We sell workshop and site equipment, and want a folding sawhorse of adjustable height, sold in pairs to joiners, decorators and home users.
One person carries it to the job, sets it up alone and stores it against a wall.

1. Volume: 50,000 horses a year.
2. Load: 150 kg on each horse, spread along the top, along either long edge of it, or through one timber across the middle. One and a half times that must leave no lasting set.
3. Height: level with a 900 mm bench at its highest, within 10 mm. It goes down to 700 mm or lower, in steps of 30 mm at most. Releasing a setting takes no tool and no more than 30 N.
4. Ground: any foot may stand 100 mm higher or lower than the others. The top must still come level within 15 mm, without rocking.
5. Stability, at every height: with 30 kg on top, a sideways push of 80 N at the top must not tip it. Nor may 50 kg on the very end of the top. A lengthwise push of 100 N must not fold it.
6. Floor space when standing: 1,300 x 550 mm at most.
7. Folded: 1,100 x 170 x 90 mm at most, with no loose parts. It stays folded while carried in one hand.
8. Mass: 6 kg at most.
9. The top grips work without marking it, over at least 650 mm of its length.
10. Use: sawdust, rain, and dusty or wet floors; 3,000 set-ups.
11. Cost matters a good deal: this is a middle-priced product.
12. We have a general metal and plastics works that cuts, presses, forms, machines, welds, moulds, paints and assembles. Regular suppliers provide sheet, tube, extrusions, castings, timber, springs and fasteners.

## Design

**What the load does**

150 kg is 1,470 N, or 368 N a foot on average. Along one edge of an 80 mm wide pad, at the lowest height, it puts 459 N on a foot. The worst case for the top is one timber at mid-span. The folded length allows about a metre of top, so I put the leg pivots 920 mm apart, and the moment is 1,470 × 920 / 4 = 338 N m. Legs that lean also push outward on the floor. If the feet slide, the beam takes that as extra bending.

**Where the legs go when it is folded**

The 170 x 90 mm package decides the layout. Two hinged panels, the classic trestle, fold thin but stay as tall as the horse. A closed box beam with the legs folded under it comes to about 98 mm: 35 of beam, 25 of leg, 36 of height lock and the pad. So the beam is an open channel and the legs lie inside it, about 73 mm over everything.

All four legs must then lie side by side. With 26 mm feet I need a channel 120 mm wide. One pair lies with its feet out against the flanges. The other is closed foot to foot and goes between them, with 2.3 mm to spare on each side.

A single rising post at each end would need two locks instead of four, but it can't follow uneven ground. So each of the four legs telescopes on its own.

**The beam**

The channel is 120 x 35 mm in 1.9 mm S500MC, with a section modulus of about 1,300 mm³ at the flange edges. One timber gives 338,000 / 1,300 = 260 MPa. With sliding feet the supports are in effect 1,092 mm apart, and it gives 309 MPa. One and a half times the load makes that 390 and 463. S355 would yield at the flange edges in both cases; S500MC yields at 500. Sheet of 1.5 mm would reach about 390 MPa in that second case, and 585 at one and a half times, so it is out.

An aluminium extrusion would need about twice the thickness and would save some 0.8 kg. It costs more and bends further, so I stay with steel and put the mass to you under 8. At 50 km of beam a year, roll forming from pierced coil is the natural process. It wants one thickness throughout and an inside radius of 1.5 times that thickness. S500MC costs more than S355 and springs back further in the rolls.

**Stance**

Sideways, the legs splay 13 degrees, which puts the feet's bearing edges 222 mm from the middle. With 30 kg on top the horse tips at 361 N × 222 / 902 = 89 N. At 10 degrees it would tip at about 70 N; at 16 degrees it would stand about 580 mm wide.

Lengthwise, the legs rake 6 degrees, so the feet bear 546 mm from the middle at full height and 518 mm at the lowest. The beam ends at 495 mm, so a load on its very end stays inside the feet. With upright legs it would lie outside them, and only the horse's own weight would keep it from tipping.

Each pair of legs hangs on a pressed bracket that turns between the flanges. Opened, two lands on the bracket meet the underside of the beam, and load on the raked legs presses them harder together. Against a push the other way, a cranked catch is riveted and spot welded inside each flange. As a leg is spread, its corner rides onto the catch's raked edge and wedges the bracket on its stop.

The splay needs two limits. A flat brace hooks from leg to leg and holds them in tension. Bracket, legs and brace alone would still be a four-bar linkage that rolls when the load sits on one edge of the pad. So a back plate behind the legs has two wings that stop each leg at 13 degrees. With the load 40 mm off centre, a wing takes (735 × 40 − 132 × 29) / 27, about 950 N.

**Locking the height**

A clamp would have to squeeze each leg with about 2.4 kN to hold 710 N at a friction of 0.15, and wet sawdust won't give that reliably. A loose pin gets lost. I use a sprung lever with a tooth that drops into notches of the lower leg.

Twelve notches at 25 mm give 275 mm of stroke. The load line passes about 4 mm inside the lever's axle, so weight draws the tooth in. The spring rate is 190,000 × 1.8⁴ / (64 × 7.4 × 7.33) = 575 N mm/rad. Wound 43 degrees on fitting, it asks for 15 N near the top of the paddle, and 20 N at the end of its 13 degree travel.

The upper leg is stock 25.4 mm square tube, galvanised, with a 1 mm wall. The lower leg is a channel of 1.21 mm S355, open at the back. A closed tube would resist twist far better, but a channel can be punched flat, bent, and have its stiffening dents pressed from both sides. It overlaps the tube by 83 mm at full height, with 0.6 mm of play one way and 0.9 mm the other. A sprung tongue cut in its web catches in a hole of the tube 2 mm past full height, so the leg can't fall out. For storage the leg slides a further 104 mm home, until its end sits on the leg bolt.

**Staying folded**

With the beam held top up, the folded legs want to swing down. A pair weighs about 1.7 kg, centred some 250 mm from the pivot: 4.2 N m. A disc spring under each shouldered pivot screw presses flange on ear with about 1.3 kN. At a friction of 0.15, about 9 mm out on the ear and 5 mm out at the disc's inner edge, the two pivots hold about 5.5 N m. The spring eases as the paint wears: on bare steel it is pressed by only 0.15 mm, to about 0.7 kN, and the pivots hold some 3 N m, less than the legs need. So the screw's shoulder has to be made shorter.

The handle is a stamped grip on two wire links, with 25 mm of finger room. It lies over toward the flange when released.

**Making and assembling**

Brackets, back plates, catches, levers, lever mounts and lower legs come from progressive dies, and the braces are blanked from strip. At 100,000 to 200,000 of most of these a year the tools pay. Feet are moulded in TPU, and knobs in PP over a bought dome nut. Pivot screws and brace studs are cold headed. Bolts, lock nuts, washers, disc springs, weld nuts and rivets are bought. The pad is die-cut EPDM with an adhesive back. The label is bought printed on polyester film, and sticks on in the same way.

Mounts and studs are welded to the tubes, where the zinc fume is drawn off, nuts into the brackets, and catches into the beam; then these are coated. The handle is riveted on. Each lower leg slides in before its lever is riveted, and the foot goes on last. Two legs are bolted between bracket and back plate, and the brace and knobs are added. Each frame slides into its end of the beam, the pivot screws go in from outside, and the pad and the label are stuck on.

**Check against the brief**

1. Volume: the processes suit 50,000 a year.
2. Load: lengthwise, the beam bears it where the floor holds the feet, spread (153 MPa in the beam, and 230 at one and a half times) or through one timber (260, and 390). Its twist under an edge load, and the bending of its top between the flanges under a timber, are still to be worked out. With sliding feet the beam reaches 309, and 1.5 × 309 = 463 MPa stays under its yield of 500, but see 10 for the brackets and lower legs. The wings and the lever tips under an edge load are to be tested.
3. Height: met. 902 to 635 mm, in steps of 24 mm, at 15 to 20 N with the leg off the floor.
4. Ground: level within 12 mm, met. The open channel is soft in twist (about 36 N m/rad), so the horse's own weight should close the last gap; rocking is to be tested. At full height a hollow can only be met by shortening the other legs.
5. Stability: tipping met at both ends of the height range (89 and 91 N; feet 51 and 23 mm beyond the beam). The lengthwise push rests on the catches, to be tested.
6. Floor space: met, 1,138 x 490 mm.
7. Folded: size met, 990 x 154 x 73 mm with the handle out. Nothing has to come off, but a knob can be unscrewed completely and lost, so it needs a stop on its stud, which isn't in the model yet. Holding folded is to be tested with the shorter shoulder.
8. Mass: **missed**, 6.8 kg. The beam alone is 2.7 kg. In aluminium it would bring the horse to about 6.0 kg, at a higher price, but what 10 adds takes it over again, and the steel catches couldn't be spot welded to it. Can you take the heavier horse? If not, it needs another layout, not just another beam.
9. Grip: met in length, 755 mm; marking is to be tested.
10. Use: **missed** on very slippery floors, and otherwise to be tested. The tubes' bores stay unpainted to keep their play, and bare steel would rust there, so the tube is bought galvanised. The zinc burns away behind the welds; whether rust there binds the lower leg is to be tested. On a very slippery floor (friction 0.1) I estimate that the open lower legs twist about 10 degrees at full height under the working load. With no friction at all I expect the brackets to yield, so the horse is not for ice, and a label on the flange across from the handle says so. For dusty and wet floors, brackets and lower legs must hold one and a half times the load at a friction of 0.1; their gauge is to be worked out, and adds mass.
11. Cost: not costed; pieces, tools and assembly have to be priced before release.
12. Shop: everything fits the works and its suppliers, except the zinc plating of lower legs and pivot screws, for which a plater has to be found.

The model that follows doesn't have the stronger brackets and lower legs, the shorter screw shoulders or the knobs' stops yet. It can't be released until they are settled, and before that I need your answer on the mass.

design.py (build123d, millimetres) builds the pieces and their assembly, and ends with product, the parts list, where each made piece names the folder of its shop programs. Its other words: bodies: what moves as one, the first standing still; joins: how the copies of a body hold; joints: a tree, each at 0 in the pose drawn; stops: copies that meet at the end of a range; loops: pins that close a linkage; followers: pushed along until they touch; springs: their two ends; order: each copy with the way it comes from, and how far; show: about six seconds of the product at work; set: formed after fitting; limbs: a latch, tab or flap that bends as part of its piece; carries: the load of its use; yearly: how many are made in a year; spec: the ratings, loads, sizes and flows of such a product. Part 1 of 2:

FILE: design.py
"""Folding steel sawhorse with telescoping legs."""
from math import acos, asin, atan2, cos, degrees, hypot, radians, sin, tan

from build123d import *

# Thicknesses (_T) are stock sheet gauges, and _R beside them is the inside bend radius.

# Beam, pad and label
BEAM_L, BEAM_W, BEAM_H, BEAM_T, BEAM_R = 990, 120, 35, 1.9, 2.85
FLANGE_CORNER = 6
PAD_L, PAD_W, PAD_T, PAD_CORNER = 755, 80, 1.5, 1
LABEL_L, LABEL_H, LABEL_T, LABEL_CORNER, LABEL_DROP = 120, 22, 0.2, 2, 20  # its middle: below the top

# Fold pivot: the screw is tight on its shoulder, and a disc spring under its head presses the flange on the bracket's ear
PIVOT_Y, PIVOT_DROP = 460, 18.5  # fold axis: from the middle, below the top
SCREW_HEAD_D, SCREW_HEAD_H, RECESS_L, RECESS_W, RECESS_DEPTH = 19.5, 3.2, 7.5, 1.4, 3
SHOULDER_D, SHOULDER_HOLE, SCREW_L = 10, 10.3, 9
EAR_GAP = 0.3  # for the coats and to put the bracket in; the spring closes what is left
DISC_D, DISC_BORE, DISC_T = 20, 10.2, 1.1  # DIN 2093 A 20, 1.55 high when free: about 1.3 kN as fitted
M6_D, M6_HOLE, M6_BLANK, M6_NECK = 6, 6.6, 5.35, 1  # blank and neck: under a rolled thread

# Stance
RAKE, SPLAY = 6, 13
BOLT_X, LEG_OFFSET = 29, 4  # leg bolts: from the middle; leg axis: outside the fold axis
LEG_REACH = 907  # leg bolt to sole, at full height
M8_D, M8_HOLE, M8_CLOSE, WASHER_T = 8, 8.5, 8.3, 1.6  # the close holes, in tube and back plate, set the splay

# Leg bracket
BRACKET_T, BRACKET_R = 2.66, 4
APRON_W, APRON_DROP, BRACKET_CORNER = 80, 21.5, 2
EAR_R = 12
LAND_L, LAND_ARC = 8, 35  # two lands bear under the beam, beside its bend radius; degrees that they run on round the bend

# Back plate: carries the leg bolts' heads, and its two wings stop the legs at their splay
BACK_T, BACK_R, BACK_UP, BACK_CORNER = 2.66, 2.15, 10, 1.5
WING_TOP, WING_END, WING_H, WING_RELIEF = 13.5, 27, 9, 2.8  # down the leg from its bolt
TENON_H, TENON_PLAY = 8, 0.5  # its ends lie in slots of the ears

# Catch: as a leg is spread, its round corner rides onto the raked edge, which wedges the bracket against its stop
CATCH_T, CATCH_R, CATCH_CORNER, CATCH_CRANK = 3.04, 5.7, 3, 10.3
CATCH_BACK, CATCH_KNEE, CATCH_END = 37.5, 38, 65  # inward from the fold axis; below the beam's top
CATCH_TOP, CATCH_CLEAR = 6, 13.5  # its upper part stays behind the bracket's ear
TAIL_END, TAIL_DROP = 75, 31  # the tail is spot welded to the flange, and takes the couple off the rivets
CATCH_RIVETS = [(31, 15.5), (21, 26.5)]  # inward from the fold axis, below the beam's top
CATCH_RIVET_D, CATCH_HOLE = 4, 4.2

# Upper leg
TUBE, TUBE_R, TUBE_END = 25.4, 2, 461  # its end: below the leg bolt
TUBE_WALL, TUBE_TOP = 1, 11.5

# Lower leg: a channel that slides in the tube
SLIDER, SLIDER_DEPTH, SLIDER_T, SLIDER_R = 22.8, 22.5, 1.21, 1.85
SLIDER_L, HOME_W, HOME_L = 525, 9, 5  # pushed home, the round seat in its top end sits on the leg bolt
NOTCHES, NOTCH_PITCH = 12, 25
NOTCH_W, NOTCH_SLOT, NOTCH_DEPTH = 11.5, 4, 3.2
SHOE_W, SHOE_L, WEB_END_W = 18, 9, 15  # the flanges' ends are turned in, and stand flat on the foot beside the web's end
TONGUE_W, TONGUE_L, TONGUE_SLIT = 4, 43, 1.3  # springs into a hole behind the lever, and keeps the leg in its tube
NOSE_L, NOSE_BEND, NOSE_OVER = 5.3, 15, 2  # its tip is bent outward, and stops the leg just past full height

# Foot
FOOT_W, FOOT_H, FOOT_R, FOOT_DRAFT = 26, 20, 2.5, 0.5
FOOT_SOLE, FOOT_GRIP, FOOT_LEAD, SOCKET_R = 4, 0.3, 0.4, 0.5
BARB_Z, BARB_L, BARB_R, BARB_H = 10, 9, 1.2, 0.9  # a rib in the socket that snaps into a slot of the leg's web

# Lever mount
MOUNT_T, MOUNT_R = 1.52, 1.25
MOUNT_UP, MOUNT_DOWN, MOUNT_EYE, MOUNT_TOE = 29, 11, 6, 4.5
AXLE_OUT, AXLE_DROP = 9, 442.5  # from the tube's face, below the leg bolt
AXLE_D, AXLE_HOLE, AXLE_HEAD_D, AXLE_HEAD_H = 4, 4.4, 7.5, 1.4

# Lever: z runs up the paddle, from the axle
LEVER_W, LEVER_T, LEVER_R, LEVER_EYE = 21.6, 2.28, 1.85, 5.6
PADDLE_LEAN, PADDLE_OUT, PADDLE_UP, PADDLE_DOWN = 38, 12.5, 32, 26
LIP_BEND, LIP_W = 64, 13  # the load on the tooth then passes 4 inside the axle, and draws the lever shut
TOOTH_W, TOOTH_L, TOOTH_R, TOOTH_SINK = 7.5, 4, 2, 1  # as it swings out, the tooth pushes the leg down a little
HEEL, WAIST = (10.5, 5.5), (-4.5, -12)  # the heel meets the mount when the lever is open, the waist clears it when shut

# Lever spring: wound tighter by its preload, in degrees
WIRE_D, COIL_D, COIL_PITCH, COILS, SPRING_LEG, SPRING_PRELOAD = 1.8, 7.4, 1.9, 7, 22, 43

# Brace, stud and knob
STUD_DROP = 400  # below the leg bolt
STUD_L, STUD_SEAT_D, STUD_BASE_D, STUD_HEAD_H = 8.5, 12, 17, 3  # the head is a cone, which leads the brace onto its seat
BRACE_W, BRACE_T, BRACE_NOSE, BRACE_CORNER = 18, 2.28, 13, 1.5
KNOB_D, KNOB_H, KNOB_COLLAR_D, KNOB_COLLAR_H, KNOB_DRAFT, KNOB_R = 14, 14.5, 17, 5.5, 1.5, 0.6
KNOB_LIFT = 1  # only the nut bears on the brace, so that the stud's wider seat keeps it from turning
FLUTES, FLUTE_D, FLUTE_DEPTH = 10, 2.4, 0.6

# Handle
HINGE_Y, HANDLE_RIVET_Y, HANDLE_DROP = 60.5, 72, 17.5
CLIP_L, CLIP_H, CLIP_T, CLIP_CORNER = 21.5, 20.5, 1.52, 2
LINK_D, LINK_REACH, LINK_H, LINK_R = 2.5, 19.5, 26, 3.75
LINK_GAP = 0.5
LINK_SEAT = 2.2  # from a link's cross wire to the curl that its corner bears on
EYE_R, CURL = 1.6, 285  # the curls of clip and grip
GRIP_H, GRIP_T, GRIP_R, GRIP_OUT = 20.5, 1.52, 1.5, 7
RIB_L, RIB_W, RIB_H = 92, 6, 3
BLIND_D, BLIND_HOLE = 4, 4.3

# Travel of the joints, degrees
LEVER_OPEN, FOLDED, LEG_SHUT, BRACE_OVER, HANDLE_SWING = 13.2, 96.85, 27.9, 184.6, 85.5
LEVER_RIDES, TONGUE_RIDES = 8.2, 1.7  # tooth and nose are just out of their holes

# Sizes that follow
FLANGE_IN = BEAM_W / 2 - BEAM_T
BRACKET_W = 2 * (FLANGE_IN - EAR_GAP)
SHOULDER_L = DISC_T + BEAM_T + EAR_GAP
BRACKET_OUT = LEG_OFFSET + TUBE / 2 + BRACKET_T
BACK_Y = TUBE / 2 - LEG_OFFSET
STOP_H = (PIVOT_DROP - BEAM_T - BRACKET_OUT * sin(radians(RAKE))) / cos(radians(RAKE))
TOE = FOOT_W / 2 - FOOT_R - FOOT_H * tan(radians(FOOT_DRAFT))  # the foot stands on its inner corner
PIVOT_Z = (FOOT_R + (TOE - LEG_OFFSET) * sin(radians(RAKE))
           + cos(radians(RAKE)) * ((LEG_REACH - FOOT_R) * cos(radians(SPLAY)) + TOE * sin(radians(SPLAY))))
BEAM_Z = PIVOT_Z + PIVOT_DROP
BRACE_SPAN = 2 * (BOLT_X + STUD_DROP * sin(radians(SPLAY)))
SLIDER_DROP = LEG_REACH - FOOT_SOLE
SLIDE_HOME = SLIDER_DROP - SLIDER_L + HOME_L - M8_D / 2 - 0.1
STOWED_REACH = LEG_REACH - SLIDE_HOME
# Stowed, the far pair lies with its feet against the flanges, and the near pair foot to foot between them
STOWED = {1: SPLAY + degrees(asin((BOLT_X - FOOT_W / 2) / STOWED_REACH)),
          2: SPLAY - degrees(asin((FLANGE_IN - BOLT_X - FOOT_W / 2) / STOWED_REACH))}
SLIDER_BEND = SLIDER_R + SLIDER_T
NOSE_Z = SLIDER_DROP - AXLE_DROP - ((M8_CLOSE / 2) ** 2 - (TONGUE_W / 2) ** 2) ** 0.5 + NOSE_OVER + SLIDER_T / 2 * sin(radians(NOSE_BEND))
AXLE_Y = TUBE / 2 + AXLE_OUT
LEAN, TOOTH_RISE = radians(PADDLE_LEAN), radians(PADDLE_LEAN + LIP_BEND - 90)
LIP_L = (AXLE_Y - SLIDER / 2 + PADDLE_OUT * cos(LEAN) - PADDLE_DOWN * sin(LEAN)) / cos(TOOTH_RISE)  # shoulders on the web
LEVER_BEND = LEVER_R + LEVER_T
LIP_SETBACK = LEVER_BEND * tan(radians(LIP_BEND / 2))
CHEEK_DOWN = PADDLE_DOWN - LIP_SETBACK - 0.5
TOOTH_DROP = PADDLE_OUT * sin(LEAN) + PADDLE_DOWN * cos(LEAN) - LIP_L * sin(TOOTH_RISE)
TOP_NOTCH = SLIDER_DROP - AXLE_DROP - TOOTH_DROP
NOTCH_Z = [TOP_NOTCH - i * NOTCH_PITCH for i in range(NOTCHES)]
SLOT_Z = [*NOTCH_Z, BARB_Z - BARB_R]
DENTS = [(0, -SLIDER / 2, z + NOTCH_SLOT) for z in NOTCH_Z[1:]]  # the top notch has no dent, and holds the leg at full height both ways
DOME_R = ((NOTCH_W / 2) ** 2 + NOTCH_DEPTH ** 2) / (2 * NOTCH_DEPTH)
HINGE_X = BEAM_W / 2 + CLIP_T + EYE_R
LINK_DROP = HANDLE_DROP + LINK_H / 2 - CLIP_H / 2 - LINK_SEAT  # the link hangs on its clip
GRIP_DROP = LINK_DROP + LINK_H / 2 - GRIP_H / 2 - LINK_SEAT  # the grip sits in its links

BELOW, ABOVE = (Align.CENTER, Align.CENTER, Align.MAX), (Align.CENTER, Align.CENTER, Align.MIN)


def channel(width, depth, t, r):
    """Section of a U, its back on the x axis and its legs toward +y."""
    with BuildSketch() as section:
        with BuildLine():
            x = (width - t) / 2
            FilletPolyline((-x, depth), (-x, t / 2), (x, t / 2), (x, depth), radius=r + t / 2)
        trace(line_width=t)
    return section.sketch


def tangent(point, r, side):
    """Where a line from the point touches the circle of radius r about the origin."""
    angle = atan2(point[1], point[0]) + side * acos(r / hypot(*point))
    return r * cos(angle), r * sin(angle)


def beam_holes():
    """(y, depth below the top, diameter) of the holes that both flanges have."""
    holes = [(PIVOT_Y, PIVOT_DROP, SHOULDER_HOLE)] + [(PIVOT_Y - y, z, CATCH_HOLE) for y, z in CATCH_RIVETS]
    return [(end * y, z, d) for y, z, d in holes for end in (-1, 1)]


def make_beam():
    with BuildPart() as beam:
        with BuildSketch(Plane.XZ):
            add(channel(BEAM_W, BEAM_H, BEAM_T, BEAM_R), rotation=180)
        extrude(amount=BEAM_L / 2, both=True)
        fillet(beam.edges().filter_by(Axis.X).group_by(Axis.Z)[0], FLANGE_CORNER)
        with BuildSketch(Plane.YZ):
            for y, z, d in beam_holes():
                with Locations((y, -z)):
                    Circle(d / 2)
        extrude(amount=BEAM_W, both=True, mode=Mode.SUBTRACT)
        with BuildSketch(Plane.YZ):
            with Locations((-HANDLE_RIVET_Y, -HANDLE_DROP), (HANDLE_RIVET_Y, -HANDLE_DROP)):
                Circle(BLIND_HOLE / 2)
        extrude(amount=BEAM_W, mode=Mode.SUBTRACT)
    return beam.part


def make_pad():
    with BuildPart() as pad:
        with BuildSketch():
            RectangleRounded(PAD_W, PAD_L, PAD_CORNER)
        extrude(amount=PAD_T)
    return pad.part


def make_label():
    """Warns that the horse is not for ice."""
    with BuildPart() as label:
        with BuildSketch():
            RectangleRounded(LABEL_H, LABEL_L, LABEL_CORNER)
        extrude(amount=LABEL_T)
    return label.part


def bracket_ear():
    """Side view of the bracket's ears, about the fold axis."""
    with BuildSketch() as ear:
        Rectangle(BRACKET_OUT, 2 * EAR_R, align=(Align.MAX, Align.CENTER))
        Circle(EAR_R)
        with Locations((BACK_Y - 0.5, 0)):
            Rectangle(EAR_R, TENON_H + TENON_PLAY, align=(Align.MIN, Align.CENTER), mode=Mode.SUBTRACT)
        Circle(M6_HOLE / 2, mode=Mode.SUBTRACT)
    return ear.sketch


def bracket_front():
    """The flat between the two bends."""
    with BuildSketch() as front:
        x = BRACKET_W / 2 - BRACKET_T - BRACKET_R
        Polygon((-x, -EAR_R), (x, -EAR_R), (x, STOP_H), (x - LAND_L, STOP_H), (x - 1.5 * LAND_L, STOP_H - 0.6),
                (1.5 * LAND_L - x, STOP_H - 0.6), (LAND_L - x, STOP_H), (-x, STOP_H), align=None)
        Rectangle(APRON_W, APRON_DROP, align=(Align.CENTER, Align.MAX))
        fillet([v for v in front.vertices() if v.Y < 0 and abs(v.X) < APRON_W / 2 + 1], BRACKET_CORNER)
        with GridLocations(2 * BOLT_X, 0, 2, 1):
            Circle(M8_HOLE / 2, mode=Mode.SUBTRACT)
    return front.sketch


def make_bracket():
    """Origin on the fold axis; the legs lie against the inside of the front plate."""
    bend = BRACKET_T + BRACKET_R
    with BuildPart() as bracket:
        with BuildSketch():
            with Locations((0, -BRACKET_OUT)):
                add(channel(BRACKET_W, BRACKET_OUT + EAR_R, BRACKET_T, BRACKET_R))
            Rectangle(BRACKET_W - 2 * bend, BRACKET_W, mode=Mode.SUBTRACT)
        extrude(amount=PIVOT_DROP, both=True)
        with BuildSketch(Plane.YZ):
            add(bracket_ear())
        extrude(amount=BRACKET_W, both=True, mode=Mode.INTERSECT)
        with BuildSketch(Plane.XY.offset(EAR_R)):
            with BuildLine():
                CenterArc((BRACKET_W / 2 - bend, bend - BRACKET_OUT), BRACKET_R + BRACKET_T / 2, -90, LAND_ARC)
            trace(line_width=BRACKET_T)
            mirror(about=Plane.YZ)
        extrude(amount=STOP_H - EAR_R, dir=(0, 0, 1))
        with BuildSketch(Plane.XZ.offset(BRACKET_OUT)):
            add(bracket_front())
        extrude(amount=-BRACKET_T)
    return bracket.part


WING = Pos(BOLT_X, 0) * Rot(0, 0, SPLAY) * Pos(TUBE / 2 - BACK_R, -WING_TOP)  # where a wing's bend begins; y runs up the leg


def back_outline():
    """The flat between the two wings."""
    x, y, _ = (WING * Pos(0, WING_TOP - WING_END)).position
    top, end = (WING * Pos(0, WING_RELIEF)).position, BRACKET_W / 2 - BRACKET_T - 0.5
    with BuildSketch() as outline:
        Polygon((0, y), (x, y), (top.X, top.Y), (end, top.Y + (end - top.X) * tan(radians(SPLAY))), (end, BACK_UP), (0, BACK_UP), align=None)
        fillet(outline.vertices().group_by(Axis.X)[-1].sort_by(Axis.Y)[-1], BACK_CORNER)
        with Locations(WING * Pos(0, WING_RELIEF / 2)):
            SlotCenterToCenter(1, WING_RELIEF, mode=Mode.SUBTRACT)
        mirror(about=Plane.YZ)
        RectangleRounded(BRACKET_W - 0.8, TENON_H, 0.5)
    return outline.sketch


def make_back_plate():
    """Origin on its back, midway between the leg bolts."""
    r = BACK_R + BACK_T / 2
    with BuildPart() as plate:
        with BuildSketch(Plane(WING * Rot(90, 0, 0))):
            with BuildLine():
                CenterArc((0, BACK_T + BACK_R), r, -90, 90)
                Line((r, BACK_T + BACK_R), (r, BACK_T + WING_H))
            trace(line_width=BACK_T)
        extrude(amount=WING_END - WING_TOP, dir=(WING * Pos(0, -1)).position - WING.position)
        mirror(about=Plane.YZ)
        extrude(back_outline(), amount=BACK_T, dir=(0, 0, 1))
        with GridLocations(2 * BOLT_X, 0, 2, 1):
            Hole(M8_CLOSE / 2)
    return plate.part


def catch_front(drop):
    """Where the back of an open leg lies, inward from the fold axis, so far below the beam's top."""
    return BACK_Y / cos(radians(RAKE)) - (drop - PIVOT_DROP) * tan(radians(RAKE))


CATCH_SETBACK = (CATCH_R + CATCH_T / 2) * tan(radians(45 / 2))
CATCH_SHIN = CATCH_KNEE + CATCH_CRANK + CATCH_SETBACK  # where its lower flat begins
CATCH_FRONT = catch_front(CATCH_SHIN - 2 * CATCH_SETBACK)


def catch_faces():
    """Side views of the flat on the flange and the flat behind the leg; y is the depth below the beam's top."""
    knee = CATCH_KNEE - CATCH_SETBACK
    with BuildSketch() as upper:
        Polygon((CATCH_CLEAR, CATCH_TOP), (TAIL_END, CATCH_TOP), (TAIL_END, TAIL_DROP), (CATCH_BACK, TAIL_DROP), (CATCH_BACK, knee),
                (CATCH_CLEAR, knee), align=None)
        fillet([v for v in upper.vertices() if v.Y < TAIL_DROP + 0.1], CATCH_CORNER)
    with BuildSketch() as lower:
        Polygon((CATCH_FRONT, CATCH_SHIN), (CATCH_BACK, CATCH_SHIN), (CATCH_BACK, CATCH_END),
                *[(catch_front(drop), drop) for drop in (CATCH_END, CATCH_SHIN + 2)], align=None)
        fillet(lower.vertices().group_by(Axis.Y)[-1], CATCH_CORNER)
    return upper.sketch, lower.sketch


def make_catch(hand=1):
    """Origin on the flange's inside, at the level of the beam's top, above the fold axis. The other hand is -1."""
    x = -CATCH_T / 2
    side = Plane((0, 0, 0), x_dir=(0, 1, 0), z_dir=(-1, 0, 0))
    slant = Plane((x, 0, -CATCH_KNEE), x_dir=(0, 1, 0), z_dir=(-1, 0, 1))  # y runs down the crank
    with BuildPart() as catch:
        with BuildSketch(Plane.XZ.offset(-CATCH_BACK)):
            with BuildLine():
                FilletPolyline((x, -TAIL_DROP), (x, -CATCH_KNEE), (x - CATCH_CRANK, -CATCH_KNEE - CATCH_CRANK),
                               (x - CATCH_CRANK, -CATCH_SHIN - 1), radius=CATCH_R + CATCH_T / 2)
            trace(line_width=CATCH_T)
        extrude(amount=CATCH_BACK - CATCH_FRONT)
        with BuildSketch(slant):
            Polygon((CATCH_FRONT, hypot(CATCH_CRANK, CATCH_CRANK) - CATCH_SETBACK), (CATCH_FRONT, -CATCH_END), (CATCH_CLEAR, -CATCH_END),
                    (CATCH_CLEAR, CATCH_SETBACK), align=None)
        extrude(amount=CATCH_END, both=True, mode=Mode.SUBTRACT)
        for face, inward in zip(catch_faces(), (0, CATCH_CRANK)):
            with BuildSketch(side.offset(inward)):
                add(face)
            extrude(amount=CATCH_T)
        with Locations(Plane.YZ), Locations([(y, -z) for y, z in CATCH_RIVETS]):
            Hole(CATCH_HOLE / 2)
        if hand < 0:
            mirror(about=Plane.XZ, mode=Mode.REPLACE)
    return catch.part


def make_upper_leg():
    """Origin on the leg bolt; -y is the face that carries lever and brace, and has the hole for the lower leg's tongue."""
    with BuildPart() as leg:
        with BuildSketch(Plane.XY.offset(TUBE_TOP)):
            RectangleRounded(TUBE, TUBE, TUBE_R)
            offset(amount=-TUBE_WALL, mode=Mode.SUBTRACT)
        extrude(amount=-TUBE_TOP - TUBE_END)
        with Locations(Plane.XZ):
            Hole(M8_CLOSE / 2)
        with Locations(Plane.XZ.offset(TUBE / 2)), Locations((0, -AXLE_DROP)):
            Hole(M8_CLOSE / 2, TUBE / 2)
    return leg.part


def make_dome(grow):
    """The half-round dent above a notch, grown by a thickness: it stiffens the web, and leads the tooth onto the notch's edge."""
    with BuildPart() as dome:
        with Locations((0, NOTCH_DEPTH - DOME_R, 0)):
            Sphere(DOME_R + grow, rotation=(0, 0, -90))
        split(bisect_by=Plane.XY)
        split(bisect_by=Plane.ZX)
    return dome.part


def web_windows():
    """What is punched out of the lower leg's web: the notches, the seat for the leg bolt and the slit round the tongue."""
    with BuildSketch() as windows:
        with Locations([(0, z) for z in SLOT_Z]):
            Rectangle(NOTCH_W, NOTCH_SLOT, align=(Align.CENTER, Align.MIN))
        with Locations((0, SLIDER_L)):
            SlotOverall(2 * HOME_L, HOME_W, rotation=90)
        with Locations((0, NOSE_Z + TONGUE_L / 2)), GridLocations(TONGUE_W + TONGUE_SLIT, 0, 2, 1):
            SlotOverall(TONGUE_L, TONGUE_SLIT, rotation=90)
        with Locations((0, NOSE_Z + NOSE_L / 2)):
            RectangleRounded(TONGUE_W + 2 * TONGUE_SLIT, 2 * NOSE_L, TONGUE_SLIT)
    return windows.sketch

def make_lower_leg():
    """Origin at the lower end; the web looks toward -y. The pawl bears on the lower edge of a notch."""
    mid, r = (SLIDER - SLIDER_T) / 2, SLIDER_R + SLIDER_T / 2
    with BuildPart() as leg:
        with BuildSketch(Plane.XY.offset(SLIDER_BEND)):
            with Locations((0, -SLIDER / 2)):
                add(channel(SLIDER, SLIDER_DEPTH, SLIDER_T, SLIDER_R))
        extrude(amount=SLIDER_L - SLIDER_BEND)
        with Locations((0, (SLIDER_T - SLIDER) / 2, 0)):
            Box(WEB_END_W, SLIDER_T, SLIDER_BEND, align=ABOVE)
        with BuildSketch(Plane.XZ.offset(SLIDER / 2 - SLIDER_T)):
            add(web_windows())
        extrude(amount=SLIDER_T, mode=Mode.SUBTRACT)
        dent, hollow = make_dome(SLIDER_T), make_dome(0)
        with Locations(DENTS):
            add(dent)
            add(hollow, mode=Mode.SUBTRACT)
        with BuildSketch(Plane.YZ):
            with BuildLine():
                FilletPolyline((-mid, NOSE_Z + TONGUE_L), (-mid, NOSE_Z + NOSE_L), (-mid - NOSE_L * tan(radians(NOSE_BEND)), NOSE_Z), radius=r)
            trace(line_width=SLIDER_T)
        extrude(amount=TONGUE_W / 2, both=True)
        with BuildSketch(Plane.XZ.offset(SLIDER / 2 - SLIDER_DEPTH)):
            with BuildLine():
                CenterArc((mid - r, SLIDER_BEND), r, -90, 90)
                Line((mid - r, SLIDER_T / 2), (SLIDER / 2 - SHOE_L, SLIDER_T / 2))
            trace(line_width=SLIDER_T)
            mirror(about=Plane.YZ)
        extrude(amount=SHOE_W, dir=(0, -1, 0))
    return leg.part

def make_foot():
    """Origin on the floor of the socket, which is a little smaller than the leg."""
    with BuildPart() as foot:
        with BuildSketch(Plane.XY.offset(FOOT_H - FOOT_SOLE)):
            RectangleRounded(FOOT_W, FOOT_W, FOOT_R + 0.5)
        extrude(amount=-FOOT_H, taper=FOOT_DRAFT)
        fillet(foot.edges().group_by(Axis.Z)[0], FOOT_R)
        with BuildSketch(), Locations((0, (SLIDER_DEPTH - SLIDER) / 2)):
            RectangleRounded(SLIDER - FOOT_GRIP, SLIDER_DEPTH - FOOT_GRIP, SOCKET_R)
        extrude(amount=FOOT_H, mode=Mode.SUBTRACT)
        chamfer(foot.faces().sort_by(Axis.Z)[-1].inner_wires()[0].edges(), FOOT_LEAD)
        with Locations((0, BARB_H - BARB_R - (SLIDER - FOOT_GRIP) / 2, BARB_Z)):
            Cylinder(BARB_R, BARB_L, rotation=(0, 90, 0))
    return foot.part


def mount_ear():
    """Side view of the lever mount: outward from the tube, and up, about the axle."""
    top, bottom = (MOUNT_TOE - AXLE_OUT, MOUNT_UP), (MOUNT_TOE - AXLE_OUT, -MOUNT_DOWN)
    with BuildSketch() as ear:
        Polygon((-AXLE_OUT, -MOUNT_DOWN), bottom, tangent(bottom, MOUNT_EYE, 1), tangent(top, MOUNT_EYE, -1), top,
                (-AXLE_OUT, MOUNT_UP), align=None)
        Circle(MOUNT_EYE)
        Circle(AXLE_HOLE / 2, mode=Mode.SUBTRACT)
    return ear.sketch


def make_lever_mount():
    """Origin on the axle; x points away from the tube."""
    with BuildPart() as mount:
        with BuildSketch(Plane.XY.offset(-MOUNT_DOWN)):
            with Locations((-AXLE_OUT, 0)):
                add(channel(TUBE, AXLE_OUT + MOUNT_EYE, MOUNT_T, MOUNT_R), rotation=-90)
        extrude(amount=MOUNT_UP + MOUNT_DOWN)
        with BuildSketch(Plane.XZ):
            add(mount_ear())
        extrude(amount=TUBE, both=True, mode=Mode.INTERSECT)
        with Locations(Plane.YZ):
            Hole(M8_CLOSE / 2, 2 * AXLE_OUT)  # lies over the tube's hole, where a pin of the welding jig sets it
    return mount.part


def lever_cheek():
    """Side view of the lever's cheeks, about the axle."""
    with BuildSketch() as cheek:
        Polygon((-PADDLE_OUT, -CHEEK_DOWN), (LEVER_BEND - PADDLE_OUT, -CHEEK_DOWN), WAIST, tangent(WAIST, LEVER_EYE, 1),
                tangent(HEEL, LEVER_EYE, -1), HEEL, (LEVER_BEND - PADDLE_OUT, PADDLE_UP), (-PADDLE_OUT, PADDLE_UP), align=None)
        Circle(LEVER_EYE)
        fillet(cheek.vertices().sort_by(Axis.X)[-1], 1)
        Circle(AXLE_HOLE / 2, mode=Mode.SUBTRACT)
    return cheek.sketch


def make_lever():
    """Origin on the axle; the paddle looks toward -y and ends below in the lip with its tooth."""
    lip = Plane((0, -PADDLE_OUT, -PADDLE_DOWN), x_dir=(1, 0, 0), z_dir=(0, cos(radians(LIP_BEND)), sin(radians(LIP_BEND))))
    with BuildPart() as lever:
        with BuildSketch(Plane.XY.offset(-CHEEK_DOWN)):
            with Locations((0, -PADDLE_OUT)):
                add(channel(LEVER_W, PADDLE_OUT + HEEL[0], LEVER_T, LEVER_R))
        extrude(amount=CHEEK_DOWN + PADDLE_UP)
        with BuildSketch(Plane.YZ):
            add(lever_cheek())
        extrude(amount=LEVER_W, both=True, mode=Mode.INTERSECT)
        with BuildSketch(Plane.YZ):
            with BuildLine():
                knee = Vector(LEVER_T / 2 - PADDLE_OUT, LEVER_T / 2 * tan(radians(LIP_BEND / 2)) - PADDLE_DOWN)
                end = lip.from_local_coords((0, LIP_L, LEVER_T / 2))
                FilletPolyline((knee.X, -CHEEK_DOWN), knee, (end.Y, end.Z), radius=LEVER_R + LEVER_T / 2)
            trace(line_width=LEVER_T)
        extrude(amount=LIP_W / 2, both=True)
        with BuildSketch(lip) as tooth:
            with Locations((0, LIP_L)):
                Rectangle(TOOTH_W, TOOTH_L, align=(Align.CENTER, Align.MIN))
            fillet(tooth.vertices().group_by(Axis.Y)[-1], TOOTH_R)
        extrude(amount=LEVER_T)
    return lever.part


def leg_angle(wall):
    """How far a spring leg turns toward a wall at this distance from the axle, until its tip bears."""
    return degrees(asin((wall - WIRE_D / 2) / hypot(SPRING_LEG, COIL_D / 2)) - atan2(COIL_D / 2, SPRING_LEG))


# The spring's legs lie on the mount's back and inside the paddle: their angles from the leg's axis, outward
SPRING_BACK, SPRING_FRONT = -leg_angle(AXLE_OUT - MOUNT_T), PADDLE_LEAN + leg_angle(PADDLE_OUT - LEVER_T)
SPRING_TURNS = COILS + (180 - SPRING_FRONT + SPRING_BACK) / 360
COIL = Helix(COIL_PITCH, COIL_PITCH * SPRING_TURNS, COIL_D / 2, center=(0, 0, -COIL_PITCH * SPRING_TURNS / 2))
SPRING_LEGS = [Vector(0, -SPRING_LEG), Vector(0, SPRING_LEG).rotate(Axis.Z, 360 * SPRING_TURNS)]


def make_lever_spring():
    """Coils about z, with a straight leg at each end."""
    with BuildPart() as spring:
        with BuildSketch(Plane(COIL @ 0, z_dir=COIL % 0)):
            Circle(WIRE_D / 2)
        sweep(path=COIL, is_frenet=True)
        for end, leg in zip(spring.faces().filter_by(GeomType.PLANE).sort_by(Axis.Z), SPRING_LEGS):
            extrude(end, amount=SPRING_LEG, dir=leg.normalized())
    return spring.part


def brace_outline():
    """About the pivot; the slot at the other end drops over the second stud."""
    with BuildSketch() as outline:
        Circle(BRACE_W / 2)
        Rectangle(BRACE_SPAN + BRACE_NOSE, BRACE_W, align=(Align.MAX, Align.CENTER))
        with Locations((-BRACE_SPAN, -BRACE_W / 2)):
            SlotCenterToCenter(BRACE_W, M6_HOLE, rotation=90, mode=Mode.SUBTRACT)
        fillet([v for v in outline.vertices() if v.X < -1 and abs(v.Y) > M6_HOLE], BRACE_CORNER)
    return outline.sketch


def make_brace():
    with BuildPart() as brace:
        extrude(brace_outline(), amount=BRACE_T)
        Hole(M6_HOLE / 2)
    return brace.part


def make_m6_shank(length):
    with BuildPart() as shank:
        Cylinder(M6_BLANK / 2, length, align=ABOVE)
        with Locations((0, 0, M6_NECK)):
            Cylinder(M6_D / 2, length - M6_NECK, align=ABOVE)
        chamfer(shank.edges().sort_by(Axis.Z)[-1], 0.6)
    return shank.part


def make_stud():
    """Its head is welded on the tube, so that the bore stays clear."""
    with BuildPart() as stud:
        Cone(STUD_BASE_D / 2, STUD_SEAT_D / 2, STUD_HEAD_H, align=BELOW)
        fillet(stud.edges().filter_by(GeomType.CIRCLE), 0.3)
        add(make_m6_shank(STUD_L))
    return stud.part


def cross_recess():
    with BuildSketch() as cross:
        Rectangle(RECESS_L, RECESS_W)
        Rectangle(RECESS_W, RECESS_L)
        Rectangle(2.4 * RECESS_W, 2.4 * RECESS_W, rotation=45)
    return cross.sketch


def make_pivot_screw():
    """Origin under the head."""
    with BuildPart() as screw:
        add(make_dome_head(SCREW_HEAD_D, SCREW_HEAD_H))
        Cylinder(SHOULDER_D / 2, SHOULDER_L, align=BELOW)
        with Locations(Location((0, 0, -SHOULDER_L), (180, 0, 0))):
            add(make_m6_shank(SCREW_L))
        with BuildSketch(Plane.XY.offset(SCREW_HEAD_H)):
            add(cross_recess())
        extrude(amount=-RECESS_DEPTH, mode=Mode.SUBTRACT)
    return screw.part


def make_hexagon(flats, height):
    with BuildPart() as hexagon:
        with BuildSketch():
            RegularPolygon(flats / 2, 6, major_radius=False)
        extrude(amount=height)
        with BuildSketch(Plane.XZ):
            r, bevel = flats / 2, 0.06 * flats
            Polygon((0, 0), (r, 0), (1.16 * r, bevel), (1.16 * r, height - bevel), (r, height), (0, height), align=None)
        revolve(axis=Axis.Z, mode=Mode.INTERSECT)
    return hexagon.part


def make_knob_nut(bored=True):
    """DIN 1587 M6."""
    with BuildPart() as nut:
        add(make_hexagon(10, 4.8))
        Cylinder(4.75, 7.25, align=ABOVE)
        with Locations((0, 0, 7.25)):
            Sphere(4.75)
        if bored:
            Cylinder(M6_D / 2, 7.2, align=ABOVE, mode=Mode.SUBTRACT)
    return nut.part


def make_knob():
    """Moulded over a dome nut, whose face bears on the brace."""
    slope = tan(radians(KNOB_DRAFT))
    with BuildPart() as knob:
        with BuildSketch(Plane.XZ) as profile:
            Polygon((0, KNOB_LIFT), (KNOB_COLLAR_D / 2, KNOB_LIFT), (KNOB_COLLAR_D / 2 - slope * (KNOB_COLLAR_H - KNOB_LIFT), KNOB_COLLAR_H),
                    (KNOB_D / 2, KNOB_COLLAR_H), (KNOB_D / 2 - slope * (KNOB_H - KNOB_COLLAR_H), KNOB_H), (0, KNOB_H), align=None)
            fillet([v for v in profile.vertices() if v.X > 1 and v.Y > KNOB_LIFT + 1], KNOB_R)
        revolve(axis=Axis.Z)
        with Locations((0, 0, KNOB_COLLAR_H)), PolarLocations((KNOB_D + FLUTE_D) / 2 - FLUTE_DEPTH, FLUTES):
            Cone(FLUTE_D / 2, FLUTE_D / 2 + 0.3, KNOB_H - KNOB_COLLAR_H, align=ABOVE, mode=Mode.SUBTRACT)
        add(make_knob_nut(bored=False), mode=Mode.SUBTRACT)
    return knob.part


def make_handle_clip(curl=CURL):
    """Origin on the axis of the curl; the plate lies on the flange, toward +y. Less curl gives the piece before it is closed."""
    r = EYE_R + CLIP_T / 2
    with BuildPart() as clip:
        with BuildSketch():
            with BuildLine():
                Line((-r, CLIP_L), (-r, 0))
                eye = CenterArc((0, 0), r, 180, curl)
                if curl < CURL:
                    Line(eye @ 1, eye @ 1 + (eye % 1) * r * radians(CURL - curl))
            trace(line_width=CLIP_T)
        extrude(amount=CLIP_H / 2, both=True)
        fillet(clip.edges().filter_by(Axis.X).group_by(Axis.Y)[-1], CLIP_CORNER)
        with Locations(Plane.YZ), Locations((HANDLE_RIVET_Y - HINGE_Y, 0)):
            Hole(BLIND_HOLE / 2)
    return clip.part


def make_handle_link():
    """Origin in the middle of the side that turns in the clip, where the wire's ends meet."""
    with BuildPart() as link:
        with BuildLine(Plane.XZ) as path:
            h = LINK_H / 2
            FilletPolyline((0, LINK_GAP / 2), (0, h), (LINK_REACH, h), (LINK_REACH, -h), (0, -h), (0, -LINK_GAP / 2), radius=LINK_R)
        with BuildSketch(Plane.XY.offset(LINK_GAP / 2)):
            Circle(LINK_D / 2)
        sweep(path=path.wire())
    return link.part


def make_grip(closed=True):
    """Origin midway between the links. Its ends stand straight until they are curled round the links."""
    r, face = EYE_R + GRIP_T / 2, GRIP_OUT - GRIP_T / 2
    with BuildPart() as grip:
        with BuildSketch():
            with BuildLine():
                FilletPolyline((face, 0), (face, HINGE_Y + r), (0, HINGE_Y + r), radius=GRIP_R + GRIP_T / 2)
                if closed:
                    CenterArc((0, HINGE_Y), r, 90, CURL)
                else:
                    PolarLine((0, HINGE_Y + r), r * radians(CURL), 180)
            trace(line_width=GRIP_T)
            mirror(about=Plane.XZ)
        extrude(amount=GRIP_H / 2, both=True)
        for x, mode in ((GRIP_OUT - GRIP_T, Mode.ADD), (GRIP_OUT, Mode.SUBTRACT)):
            with BuildSketch(Plane((x, 0, 0), x_dir=(0, 1, 0), z_dir=(-1, 0, 0))):
                SlotOverall(RIB_L + 2 * RIB_H, RIB_W + 2 * RIB_H)
            extrude(amount=RIB_H, taper=45, mode=mode)
    return grip.part


# Standard parts
def make_dome_head(d, h):
    with BuildPart() as head:
        with BuildSketch(Plane.XZ):
            with BuildLine():
                Polyline((0, h), (0, 0), (d / 2, 0), (d / 2, h / 6))
                TangentArc((0, h), (d / 2, h / 6), tangent=(1, 0))
            make_face()
        revolve(axis=Axis.Z)
    return head.part


def make_disc_spring():
    """DIN 2093 A 20, drawn flat."""
    with BuildPart() as disc:
        Cylinder(DISC_D / 2, DISC_T, align=ABOVE)
        Hole(DISC_BORE / 2)
    return disc.part


def make_weld_nut():
    """DIN 928 M6."""
    with BuildPart() as nut:
        Box(10, 10, 5, align=ABOVE)
        chamfer(nut.edges().filter_by(Axis.Z), 0.8)
        Hole(M6_D / 2)
    return nut.part


def make_leg_bolt():
    """ISO 7380 M8 x 45."""
    with BuildPart() as bolt:
        Cylinder(M8_D / 2, 45, align=BELOW)
        chamfer(bolt.edges().sort_by(Axis.Z)[0], 0.6)
        add(make_dome_head(14, 4.9))
        split(bisect_by=Plane.XY.offset(4.4), keep=Keep.BOTTOM)
        with BuildSketch(Plane.XY.offset(4.4)):
            RegularPolygon(2.5, 6, major_radius=False)
        extrude(amount=-2.6, mode=Mode.SUBTRACT)
    return bolt.part


def make_lock_nut():
    """ISO 7040 M8."""
    with BuildPart() as nut:
        add(make_hexagon(13, 6.8))
        Cylinder(6.1, 9.2, align=ABOVE)
        fillet(nut.edges().sort_by(Axis.Z)[-1], 1.2)
        Hole(M8_D / 2)
    return nut.part


def make_washer():
    """ISO 7089 M8."""
    with BuildPart() as washer:
        Cylinder(8, WASHER_T, align=ABOVE)
        Hole(4.2)
    return washer.part


def make_catch_rivet():
    """Solid rivet, as set."""
    grip = BEAM_T + CATCH_T
    with BuildPart() as rivet:
        Cylinder(CATCH_RIVET_D / 2, grip, align=BELOW)
        head = make_dome_head(7, 2.4)
        with Locations((0, 0, 0), Location((0, 0, -grip), (180, 0, 0))):
            add(head)
    return rivet.part


def make_lever_rivet():
    """DIN 6791 semi-tubular rivet, as set; origin in the middle."""
    with BuildPart() as rivet:
        Cylinder(AXLE_HEAD_D / 2, TUBE + 2 * AXLE_HEAD_H)
        fillet(rivet.edges().filter_by(GeomType.CIRCLE), 0.7)
        Cylinder(AXLE_HEAD_D / 2, TUBE, mode=Mode.SUBTRACT)
        Cylinder(AXLE_D / 2, TUBE)
        with Locations((0, 0, TUBE / 2 + AXLE_HEAD_H)):
            Hole(1.4, 3)
    return rivet.part


def make_blind_rivet():
    """ISO 15979, as set."""
    grip = BEAM_T + CLIP_T
    with BuildPart() as rivet:
        with Locations((0, 0, -grip)):
            Cylinder(2.9, 3.5, align=BELOW)
        fillet(rivet.edges().sort_by(Axis.Z)[0], 1)
        Cylinder(BLIND_D / 2, grip, align=BELOW)
        add(make_dome_head(8, 1.4))
        with Locations((0, 0, 1.4)):
            Hole(1.1, 3)
    return rivet.part


# Places. Legs 1 and 2 stand at the near end, 3 and 4 at the far end; legs 1 and 3 carry the braces' pivots.
TOP = Pos(0, 0, BEAM_Z)
ENDS = [Rot(0, 0, turn) * Pos(0, -PIVOT_Y, PIVOT_Z) * Rot(-RAKE, 0, 0) for turn in (0, 180)]
SIDES = (1, -1)
OUTWARD = Rot(90, 0, 0)  # z toward the end of the horse
LEGS = [end * Pos(side * BOLT_X, -LEG_OFFSET, 0) * Rot(0, -side * SPLAY, 0) for end in ENDS for side in SIDES]
BOLTS = [end * Pos(side * BOLT_X, -BRACKET_OUT, 0) * OUTWARD for end in ENDS for side in SIDES]
AXLES = [leg * Pos(0, -AXLE_Y, -AXLE_DROP) for leg in LEGS]
SPRINGS = [axle * Rot(SPRING_FRONT, 0, 0) * Plane((0, 0, 0), x_dir=(0, -1, 0), z_dir=(1, 0, 0)).location for axle in AXLES]
STUDS = [leg * Pos(0, -TUBE / 2 - STUD_HEAD_H, -STUD_DROP) * OUTWARD for leg in LEGS]
KNOBS = [stud * Pos(0, 0, BRACE_T) for stud in STUDS]
CORNERS = [(1, -1), (-1, -1), (-1, 1), (1, 1)]


def on_flange(side, y, drop):
    """On the outside of a flange, z outward."""
    return TOP * Pos(side * BEAM_W / 2, y, -drop) * Rot(0, side * 90, 0)


PIVOTS = [on_flange(side, end * PIVOT_Y, PIVOT_DROP) for side, end in CORNERS]
CATCHES = [TOP * Pos(side * FLANGE_IN, end * PIVOT_Y, 0) * Rot(0, 0, 90 - side * 90) for side, end in CORNERS]
CLIPS = [TOP * Pos(HINGE_X, end * HINGE_Y, -HANDLE_DROP) * Rot(turn, 0, 0) for end, turn in ((-1, 180), (1, 0))]
LINKS = [TOP * Pos(HINGE_X, end * HINGE_Y, -LINK_DROP) for end in (-1, 1)]

if __name__ == "__main__":
    bracket, back_plate, catch_right, catch_left = make_bracket(), make_back_plate(), make_catch(1), make_catch(-1)
    upper_leg, lower_leg, foot = make_upper_leg(), make_lower_leg(), make_foot()
    lever_mount, lever, lever_spring, lever_rivet = make_lever_mount(), make_lever(), make_lever_spring(), make_lever_rivet()
    brace, stud, knob, knob_nut = make_brace(), make_stud(), make_knob(), make_knob_nut()
    clip, link, blind_rivet, catch_rivet = make_handle_clip(), make_handle_link(), make_blind_rivet(), make_catch_rivet()
    pivot_screw, disc_spring, weld_nut = make_pivot_screw(), make_disc_spring(), make_weld_nut()
    leg_bolt, lock_nut, washer = make_leg_bolt(), make_lock_nut(), make_washer()
    assembly = Compound(children=[
        TOP * make_beam(),  # Beam-1
        TOP * make_pad(),  # Pad-1
        on_flange(-1, 0, LABEL_DROP) * make_label(),  # Label-1
        *[place * catch_right for place in CATCHES[::2]],  # Right catch
        *[place * catch_left for place in CATCHES[1::2]],  # Left catch
        *[on_flange(side, end * (PIVOT_Y - y), z) * catch_rivet for side, end in CORNERS for y, z in CATCH_RIVETS],  # Catch rivet
        *[end * bracket for end in ENDS],  # Leg bracket
        *[end * Pos(0, BACK_Y + BACK_T, 0) * OUTWARD * back_plate for end in ENDS],  # Back plate
        *[pivot * Pos(0, 0, DISC_T) * pivot_screw for pivot in PIVOTS],  # Pivot screw
        *[pivot * disc_spring for pivot in PIVOTS],  # Pivot spring washer
        *[pivot * Pos(0, 0, -BEAM_T - EAR_GAP - BRACKET_T) * Rot(180, 0, 0) * weld_nut for pivot in PIVOTS],  # Pivot nut
        *[leg * upper_leg for leg in LEGS],  # Upper leg
        *[bolt * Pos(0, 0, -BRACKET_T - TUBE - BACK_T) * Rot(180, 0, 0) * leg_bolt for bolt in BOLTS],  # Leg bolt
        *[bolt * washer for bolt in BOLTS],  # Leg washer
        *[bolt * Pos(0, 0, WASHER_T) * lock_nut for bolt in BOLTS],  # Leg nut
        *[leg * Pos(0, 0, -SLIDER_DROP) * lower_leg for leg in LEGS],  # Lower leg
        *[leg * Pos(0, 0, -SLIDER_DROP) * foot for leg in LEGS],  # Foot
        *[axle * Rot(0, 0, -90) * lever_mount for axle in AXLES],  # Lever mount
        *[axle * Rot(PADDLE_LEAN, 0, 0) * lever for axle in AXLES],  # Lever
        *[place * lever_spring for place in SPRINGS],  # Lever spring
        *[axle * Rot(0, 90, 0) * lever_rivet for axle in AXLES],  # Lever rivet
        *[place * stud for place in STUDS],  # Brace stud
        *[place * Rot(0, 0, -SPLAY) * brace for place in STUDS[::2]],  # Brace
        *[place * knob for place in KNOBS],  # Knob
        *[place * knob_nut for place in KNOBS],  # Knob nut
        *[place * clip for place in CLIPS],  # Handle clip
        *[on_flange(1, end * HANDLE_RIVET_Y, HANDLE_DROP) * Pos(0, 0, CLIP_T) * blind_rivet for end in (-1, 1)],  # Handle rivet
        *[place * link for place in LINKS],  # Handle link
        TOP * Pos(HINGE_X + LINK_REACH, 0, -GRIP_DROP) * make_grip(),  # Grip-1
    ])


def at(place, *point):
    return tuple((place * Pos(*point)).position)


def way(place, *direction):
    return tuple(Vector(at(place, *direction)) - place.position)


def put(copy, place, direction, travel):
    return {"put": [copy], "from": way(place, *direction), "travel": travel}


def hinge(name, on, place, axis, **more):
    return {"name": name, "type": "hinge", "on": on, "moves": name, "at": at(place), "axis": way(place, *axis), **more}


def stop(joint, value, *between):
    return {"joint": joint, "at": value, "between": list(between)}


PAIRS = {1: (1, 2), 2: (3, 4)}
bodies, joints, stops, springs, limbs = {"beam": ["Beam-1"]}, [], [], [], []
joins = [["Pad-1", "Beam-1", "glue"], ["Label-1", "Beam-1", "glue"]]  # by their adhesive backs
slackened = {e: {f"knob {n}": 180 for n in pair} for e, pair in PAIRS.items()}
unhooked = {e: {**slackened[e], f"brace {e}": 90 - SPLAY} for e in PAIRS}
closed = {e: {f"leg {n}": STOWED[e] for n in pair} for e, pair in PAIRS.items()}
home = {"lever": LEVER_RIDES, "tongue": TONGUE_RIDES, "lower leg": SLIDE_HOME}
pushed_home = {e: {f"{joint} {n}": value for n in pair for joint, value in home.items()} for e, pair in PAIRS.items()}
packed = {e: {**unhooked[e], **pushed_home[e], **closed[e]} for e in PAIRS}
tips = [COIL @ 0 + SPRING_LEGS[0], COIL @ 1 + SPRING_LEGS[1]]

order = [{"put": ["Beam-1"]}]
for n, (catch_name, pivot) in enumerate(zip(("Right catch-1", "Left catch-1", "Right catch-2", "Left catch-2"), PIVOTS), 1):
    joins.append([catch_name, "Beam-1", "weld"])  # two spot welds in the tail, before the beam is coated
    order += [put(catch_name, pivot, (0, 0, -1), 20), put(f"Catch rivet-{2 * n - 1}", pivot, (0, 0, 1), 10),
              put(f"Catch rivet-{2 * n}", pivot, (0, 0, 1), 10)]

order += [{"group": "handle", "steps": [{"put": ["Handle link-1", "Handle link-2"]}, put("Grip-1", TOP, (1, 0, 0), 20),
                                        *[put(f"Handle clip-{n}", place, (0, -1, 0), 30) for n, place in enumerate(CLIPS, 1)]]},
          put("@handle", TOP, (1, 0, 0), 20), {"put": ["Handle rivet-1", "Handle rivet-2"], "from": [1, 0, 0], "travel": 12}]

for (e, pair), end in zip(PAIRS.items(), ENDS):
    a, b = pair
    bodies[f"bracket {e}"] = [f"Leg bracket-{e}", f"Back plate-{e}"] + [
        f"{piece}-{n}" for piece in ("Pivot nut", "Pivot screw", "Leg bolt", "Leg washer", "Leg nut") for n in pair]
    bodies[f"brace {e}"] = [f"Brace-{e}"]
    joints.append(hinge(f"bracket {e}", "beam", end, (1, 0, 0), range=[0, FOLDED], after=packed[e], lifted=True,
                        holds_by=[f"Pivot spring washer-{a}", f"Pivot screw-{a}"]))  # friction keeps it folded; standing, the catches hold it
    stops += [stop(f"bracket {e}", 0, f"Leg bracket-{e}", "Beam-1"), stop(f"bracket {e}", FOLDED, f"Foot-{a}", "Beam-1")]
    frame = [{"put": [f"Leg bracket-{e}"]}, *[put(f"Pivot nut-{n}", PIVOTS[n - 1], (0, 0, -1), 12) for n in pair],
             *[put(f"@leg {n}", end, (0, 1, 0), 40) for n in pair], put(f"Back plate-{e}", end, (0, 1, 0), 15)]
    for n, side in zip(pair, SIDES):
        leg, axle, stud, bolt = (places[n - 1] for places in (LEGS, AXLES, STUDS, BOLTS))
        bodies[f"leg {n}"] = [f"{piece}-{n}" for piece in ("Upper leg", "Lever mount", "Brace stud", "Lever rivet", "Lever spring")]
        bodies[f"lower leg {n}"] = [f"Lower leg-{n}", f"Foot-{n}"]
        bodies[f"lever {n}"] = [f"Lever-{n}"]
        bodies[f"knob {n}"] = [f"Knob-{n}", f"Knob nut-{n}"]
        joins += [[f"Lever mount-{n}", f"Upper leg-{n}", "weld"], [f"Brace stud-{n}", f"Upper leg-{n}", "weld"],  # short MAG tacks
                  [f"Pivot nut-{n}", f"Leg bracket-{e}", "weld"],  # by its projections
                  [f"Foot-{n}", f"Lower leg-{n}", "press"],  # grips three sides and the flanges' edges, and is kept by its barb
                  [f"Knob-{n}", f"Knob nut-{n}", "overmould"]]
        limbs.append({"name": f"tongue {n}", "of": f"Lower leg-{n}", "axis": way(leg, 1, 0, 0), "range": [0, TONGUE_RIDES],
                      "at": at(leg, 0, (SLIDER_T - SLIDER) / 2, NOSE_Z + TONGUE_L - SLIDER_DROP),
                      "box": [[-TONGUE_W / 2 - 0.5, -TUBE, NOSE_Z - 1], [TONGUE_W / 2 + 0.5, 0, NOSE_Z + TONGUE_L - 0.1]]})
        joints += [
            hinge(f"leg {n}", f"bracket {e}", leg, (0, side, 0), range=[0, LEG_SHUT], after=unhooked[e], lifted=True,
                  holds_by=[f"Upper leg-{n}", f"Leg bracket-{e}"]),  # friction; standing, the hooked brace keeps both legs on their wings
            hinge(f"lever {n}", f"leg {n}", axle, (-1, 0, 0), range=[0, LEVER_OPEN], after={f"lower leg {n}": -TOOTH_SINK}, lifted=True),
            {"name": f"lower leg {n}", "type": "slide", "on": f"leg {n}", "moves": f"lower leg {n}", "at": at(leg, 0, 0, -TUBE_END),
             "axis": way(leg, 0, 0, 1), "range": [-NOSE_OVER, SLIDE_HOME],
             "after": {f"lever {n}": LEVER_RIDES},  # a thumb holds it so far open or further; let go, it drops into the next notch
             "lifted": True, "holds_by": [f"Lever-{n}", f"Lower leg-{n}"]},
            {"name": f"knob {n}", "type": "screw", "on": f"leg {n}", "moves": f"knob {n}", "at": at(stud), "axis": way(stud, 0, 0, 1),
             "pitch": 1, "range": [0, 360 * (STUD_L - BRACE_T)], "comes_out": True}]
        stops += [stop(f"leg {n}", 0, f"Upper leg-{n}", f"Back plate-{e}"), stop(f"leg {n}", LEG_SHUT, f"Foot-{a}", f"Foot-{b}"),
                  stop(f"lever {n}", 0, f"Lever-{n}", f"Lower leg-{n}"), stop(f"lever {n}", LEVER_OPEN, f"Lever-{n}", f"Lever mount-{n}"),
                  stop(f"lower leg {n}", -NOSE_OVER, f"tongue {n}", f"Upper leg-{n}"),
                  stop(f"lower leg {n}", SLIDE_HOME, f"Lower leg-{n}", f"Leg bolt-{n}"),
                  stop(f"knob {n}", 0, f"Knob nut-{n}", f"Brace-{e}")]
        springs.append({"copy": f"Lever spring-{n}", "from": [f"lever {n}", at(SPRINGS[n - 1], *tips[0])],
                        "to": [f"leg {n}", at(SPRINGS[n - 1], *tips[1])]})
        order += [
            {"group": f"leg {n}", "steps": [
                {"put": [f"Upper leg-{n}"]}, put(f"Lever mount-{n}", leg, (0, -1, 0), 20), put(f"Brace stud-{n}", leg, (0, -1, 0), 20),
                put(f"Lower leg-{n}", leg, (0, 0, -1), 100), put(f"Lever spring-{n}", leg, (0, -1, 0), 25),
                put(f"Lever-{n}", leg, (0, -cos(TOOTH_RISE), -sin(TOOTH_RISE)), 35), put(f"Lever rivet-{n}", leg, (-1, 0, 0), 30),
                put(f"Foot-{n}", leg, (0, 0, -1), 20)]},
            {"group": f"knob {n}", "steps": [{"put": [f"Knob nut-{n}"]}, put(f"Knob-{n}", end, (0, -1, 0), 15)]}]  # in the mould
        frame += [put(f"Leg bolt-{n}", bolt, (0, 0, -1), 47), put(f"Leg washer-{n}", bolt, (0, 0, 1), 15), put(f"Leg nut-{n}", bolt, (0, 0, 1), 15)]
    joints.append(hinge(f"brace {e}", f"leg {a}", STUDS[a - 1], (0, 0, -1), range=[0, BRACE_OVER], after=slackened[e],
                        holds_by=[f"Knob nut-{a}", f"Brace-{e}"]))
    stops += [stop(f"brace {e}", 0, f"Brace-{e}", f"Brace stud-{b}"), stop(f"brace {e}", BRACE_OVER, f"Brace-{e}", f"Lever mount-{a}")]
    frame += [put(f"Brace-{e}", end, (0, -1, 0), 15), *[put(f"@knob {n}", end, (0, -1, 0), 12) for n in pair]]
    order += [{"group": f"frame {e}", "steps": frame}, put(f"@frame {e}", end, (0, -cos(radians(RAKE)), -sin(radians(RAKE))), 50)]
    order += [put(f"{piece}-{n}", PIVOTS[n - 1], (0, 0, 1), 20) for n in pair for piece in ("Pivot spring washer", "Pivot screw")]
order.append(put("Pad-1", TOP, (0, 0, 1), 10))
order.append(put("Label-1", on_flange(-1, 0, LABEL_DROP), (0, 0, 1), 10))

bodies.update({"link 1": ["Handle link-1"], "link 2": ["Handle link-2"], "grip": ["Grip-1"]})
joints += [hinge("link 1", "beam", LINKS[0], (0, 0, 1), range=[-HANDLE_SWING, HANDLE_SWING]),
           hinge("link 2", "beam", LINKS[1], (0, 0, 1), range=[-HANDLE_SWING, HANDLE_SWING]),
           hinge("grip", "link 1", LINKS[0] * Pos(LINK_REACH, 0, 0), (0, 0, 1), range=[-HANDLE_SWING, HANDLE_SWING])]
stops += [stop("link 1", side * HANDLE_SWING, "Grip-1", f"Handle clip-{n}") for side, n in ((-1, 1), (1, 2))]


def all_legs(joint, value):
    return {f"{joint} {n}": value for n in range(1, 5)}


GREEN, BLACK, ZINC = "#7dbb55 paint", "black paint", "zinc steel"
product = {
    "name": "Folding sawhorse with telescoping legs",
    "yearly": 50000,
    "pieces": {
        "Beam": {"folder": "beam", "material": "structural steel S500MC", "finish": GREEN},
        "Pad": {"folder": "pad", "material": "rubber EPDM", "finish": "black rubber"},
        "Label": {"bought": f"printed label {LABEL_L}x{LABEL_H}, self-adhesive", "material": "PET", "finish": "white plastic"},
        "Right catch": {"folder": "right_catch", "material": "structural steel S355", "finish": GREEN},
        "Left catch": {"folder": "left_catch", "material": "structural steel S355", "finish": GREEN},
        "Back plate": {"folder": "back_plate", "material": "mild steel S235", "finish": BLACK},
        "Leg bracket": {"folder": "leg_bracket", "material": "structural steel S355", "finish": BLACK},
        "Upper leg": {"folder": "upper_leg", "material": "structural steel S355, galvanised", "finish": BLACK},
        "Lower leg": {"folder": "lower_leg", "material": "structural steel S355", "finish": ZINC},
        "Foot": {"folder": "foot", "material": "TPU", "finish": "black plastic"},
        "Lever mount": {"folder": "lever_mount", "material": "mild steel S235", "finish": BLACK},
        "Lever": {"folder": "lever", "material": "mild steel S235", "finish": BLACK},
        "Lever spring": {"folder": "lever_spring", "material": "stainless spring steel 301", "finish": "stainless steel"},
        "Brace stud": {"folder": "brace_stud", "material": "cold-heading steel C10C", "finish": BLACK,
                       "threads": [{"male": True, "d": M6_D, "pitch": 1, "from": [0, 0, STUD_L], "to": [0, 0, M6_NECK]}]},
        "Pivot screw": {"folder": "pivot_screw", "material": "bolt steel 23MnB4", "finish": ZINC,  # tightened to 8 Nm, with thread lock
                        "threads": [{"male": True, "d": M6_D, "pitch": 1, "from": [0, 0, -SHOULDER_L - SCREW_L], "to": [0, 0, -SHOULDER_L - M6_NECK]}]},
        "Brace": {"folder": "brace", "material": "mild steel S235", "finish": BLACK},
        "Knob": {"folder": "knob", "material": "PP", "finish": "black plastic"},
        # The handle is coated as a whole, once its curls are closed
        "Handle clip": {"folder": "handle_clip", "material": "mild steel S235", "finish": GREEN, "set": True},
        "Handle link": {"folder": "handle_link", "material": "mild steel S235", "finish": GREEN},
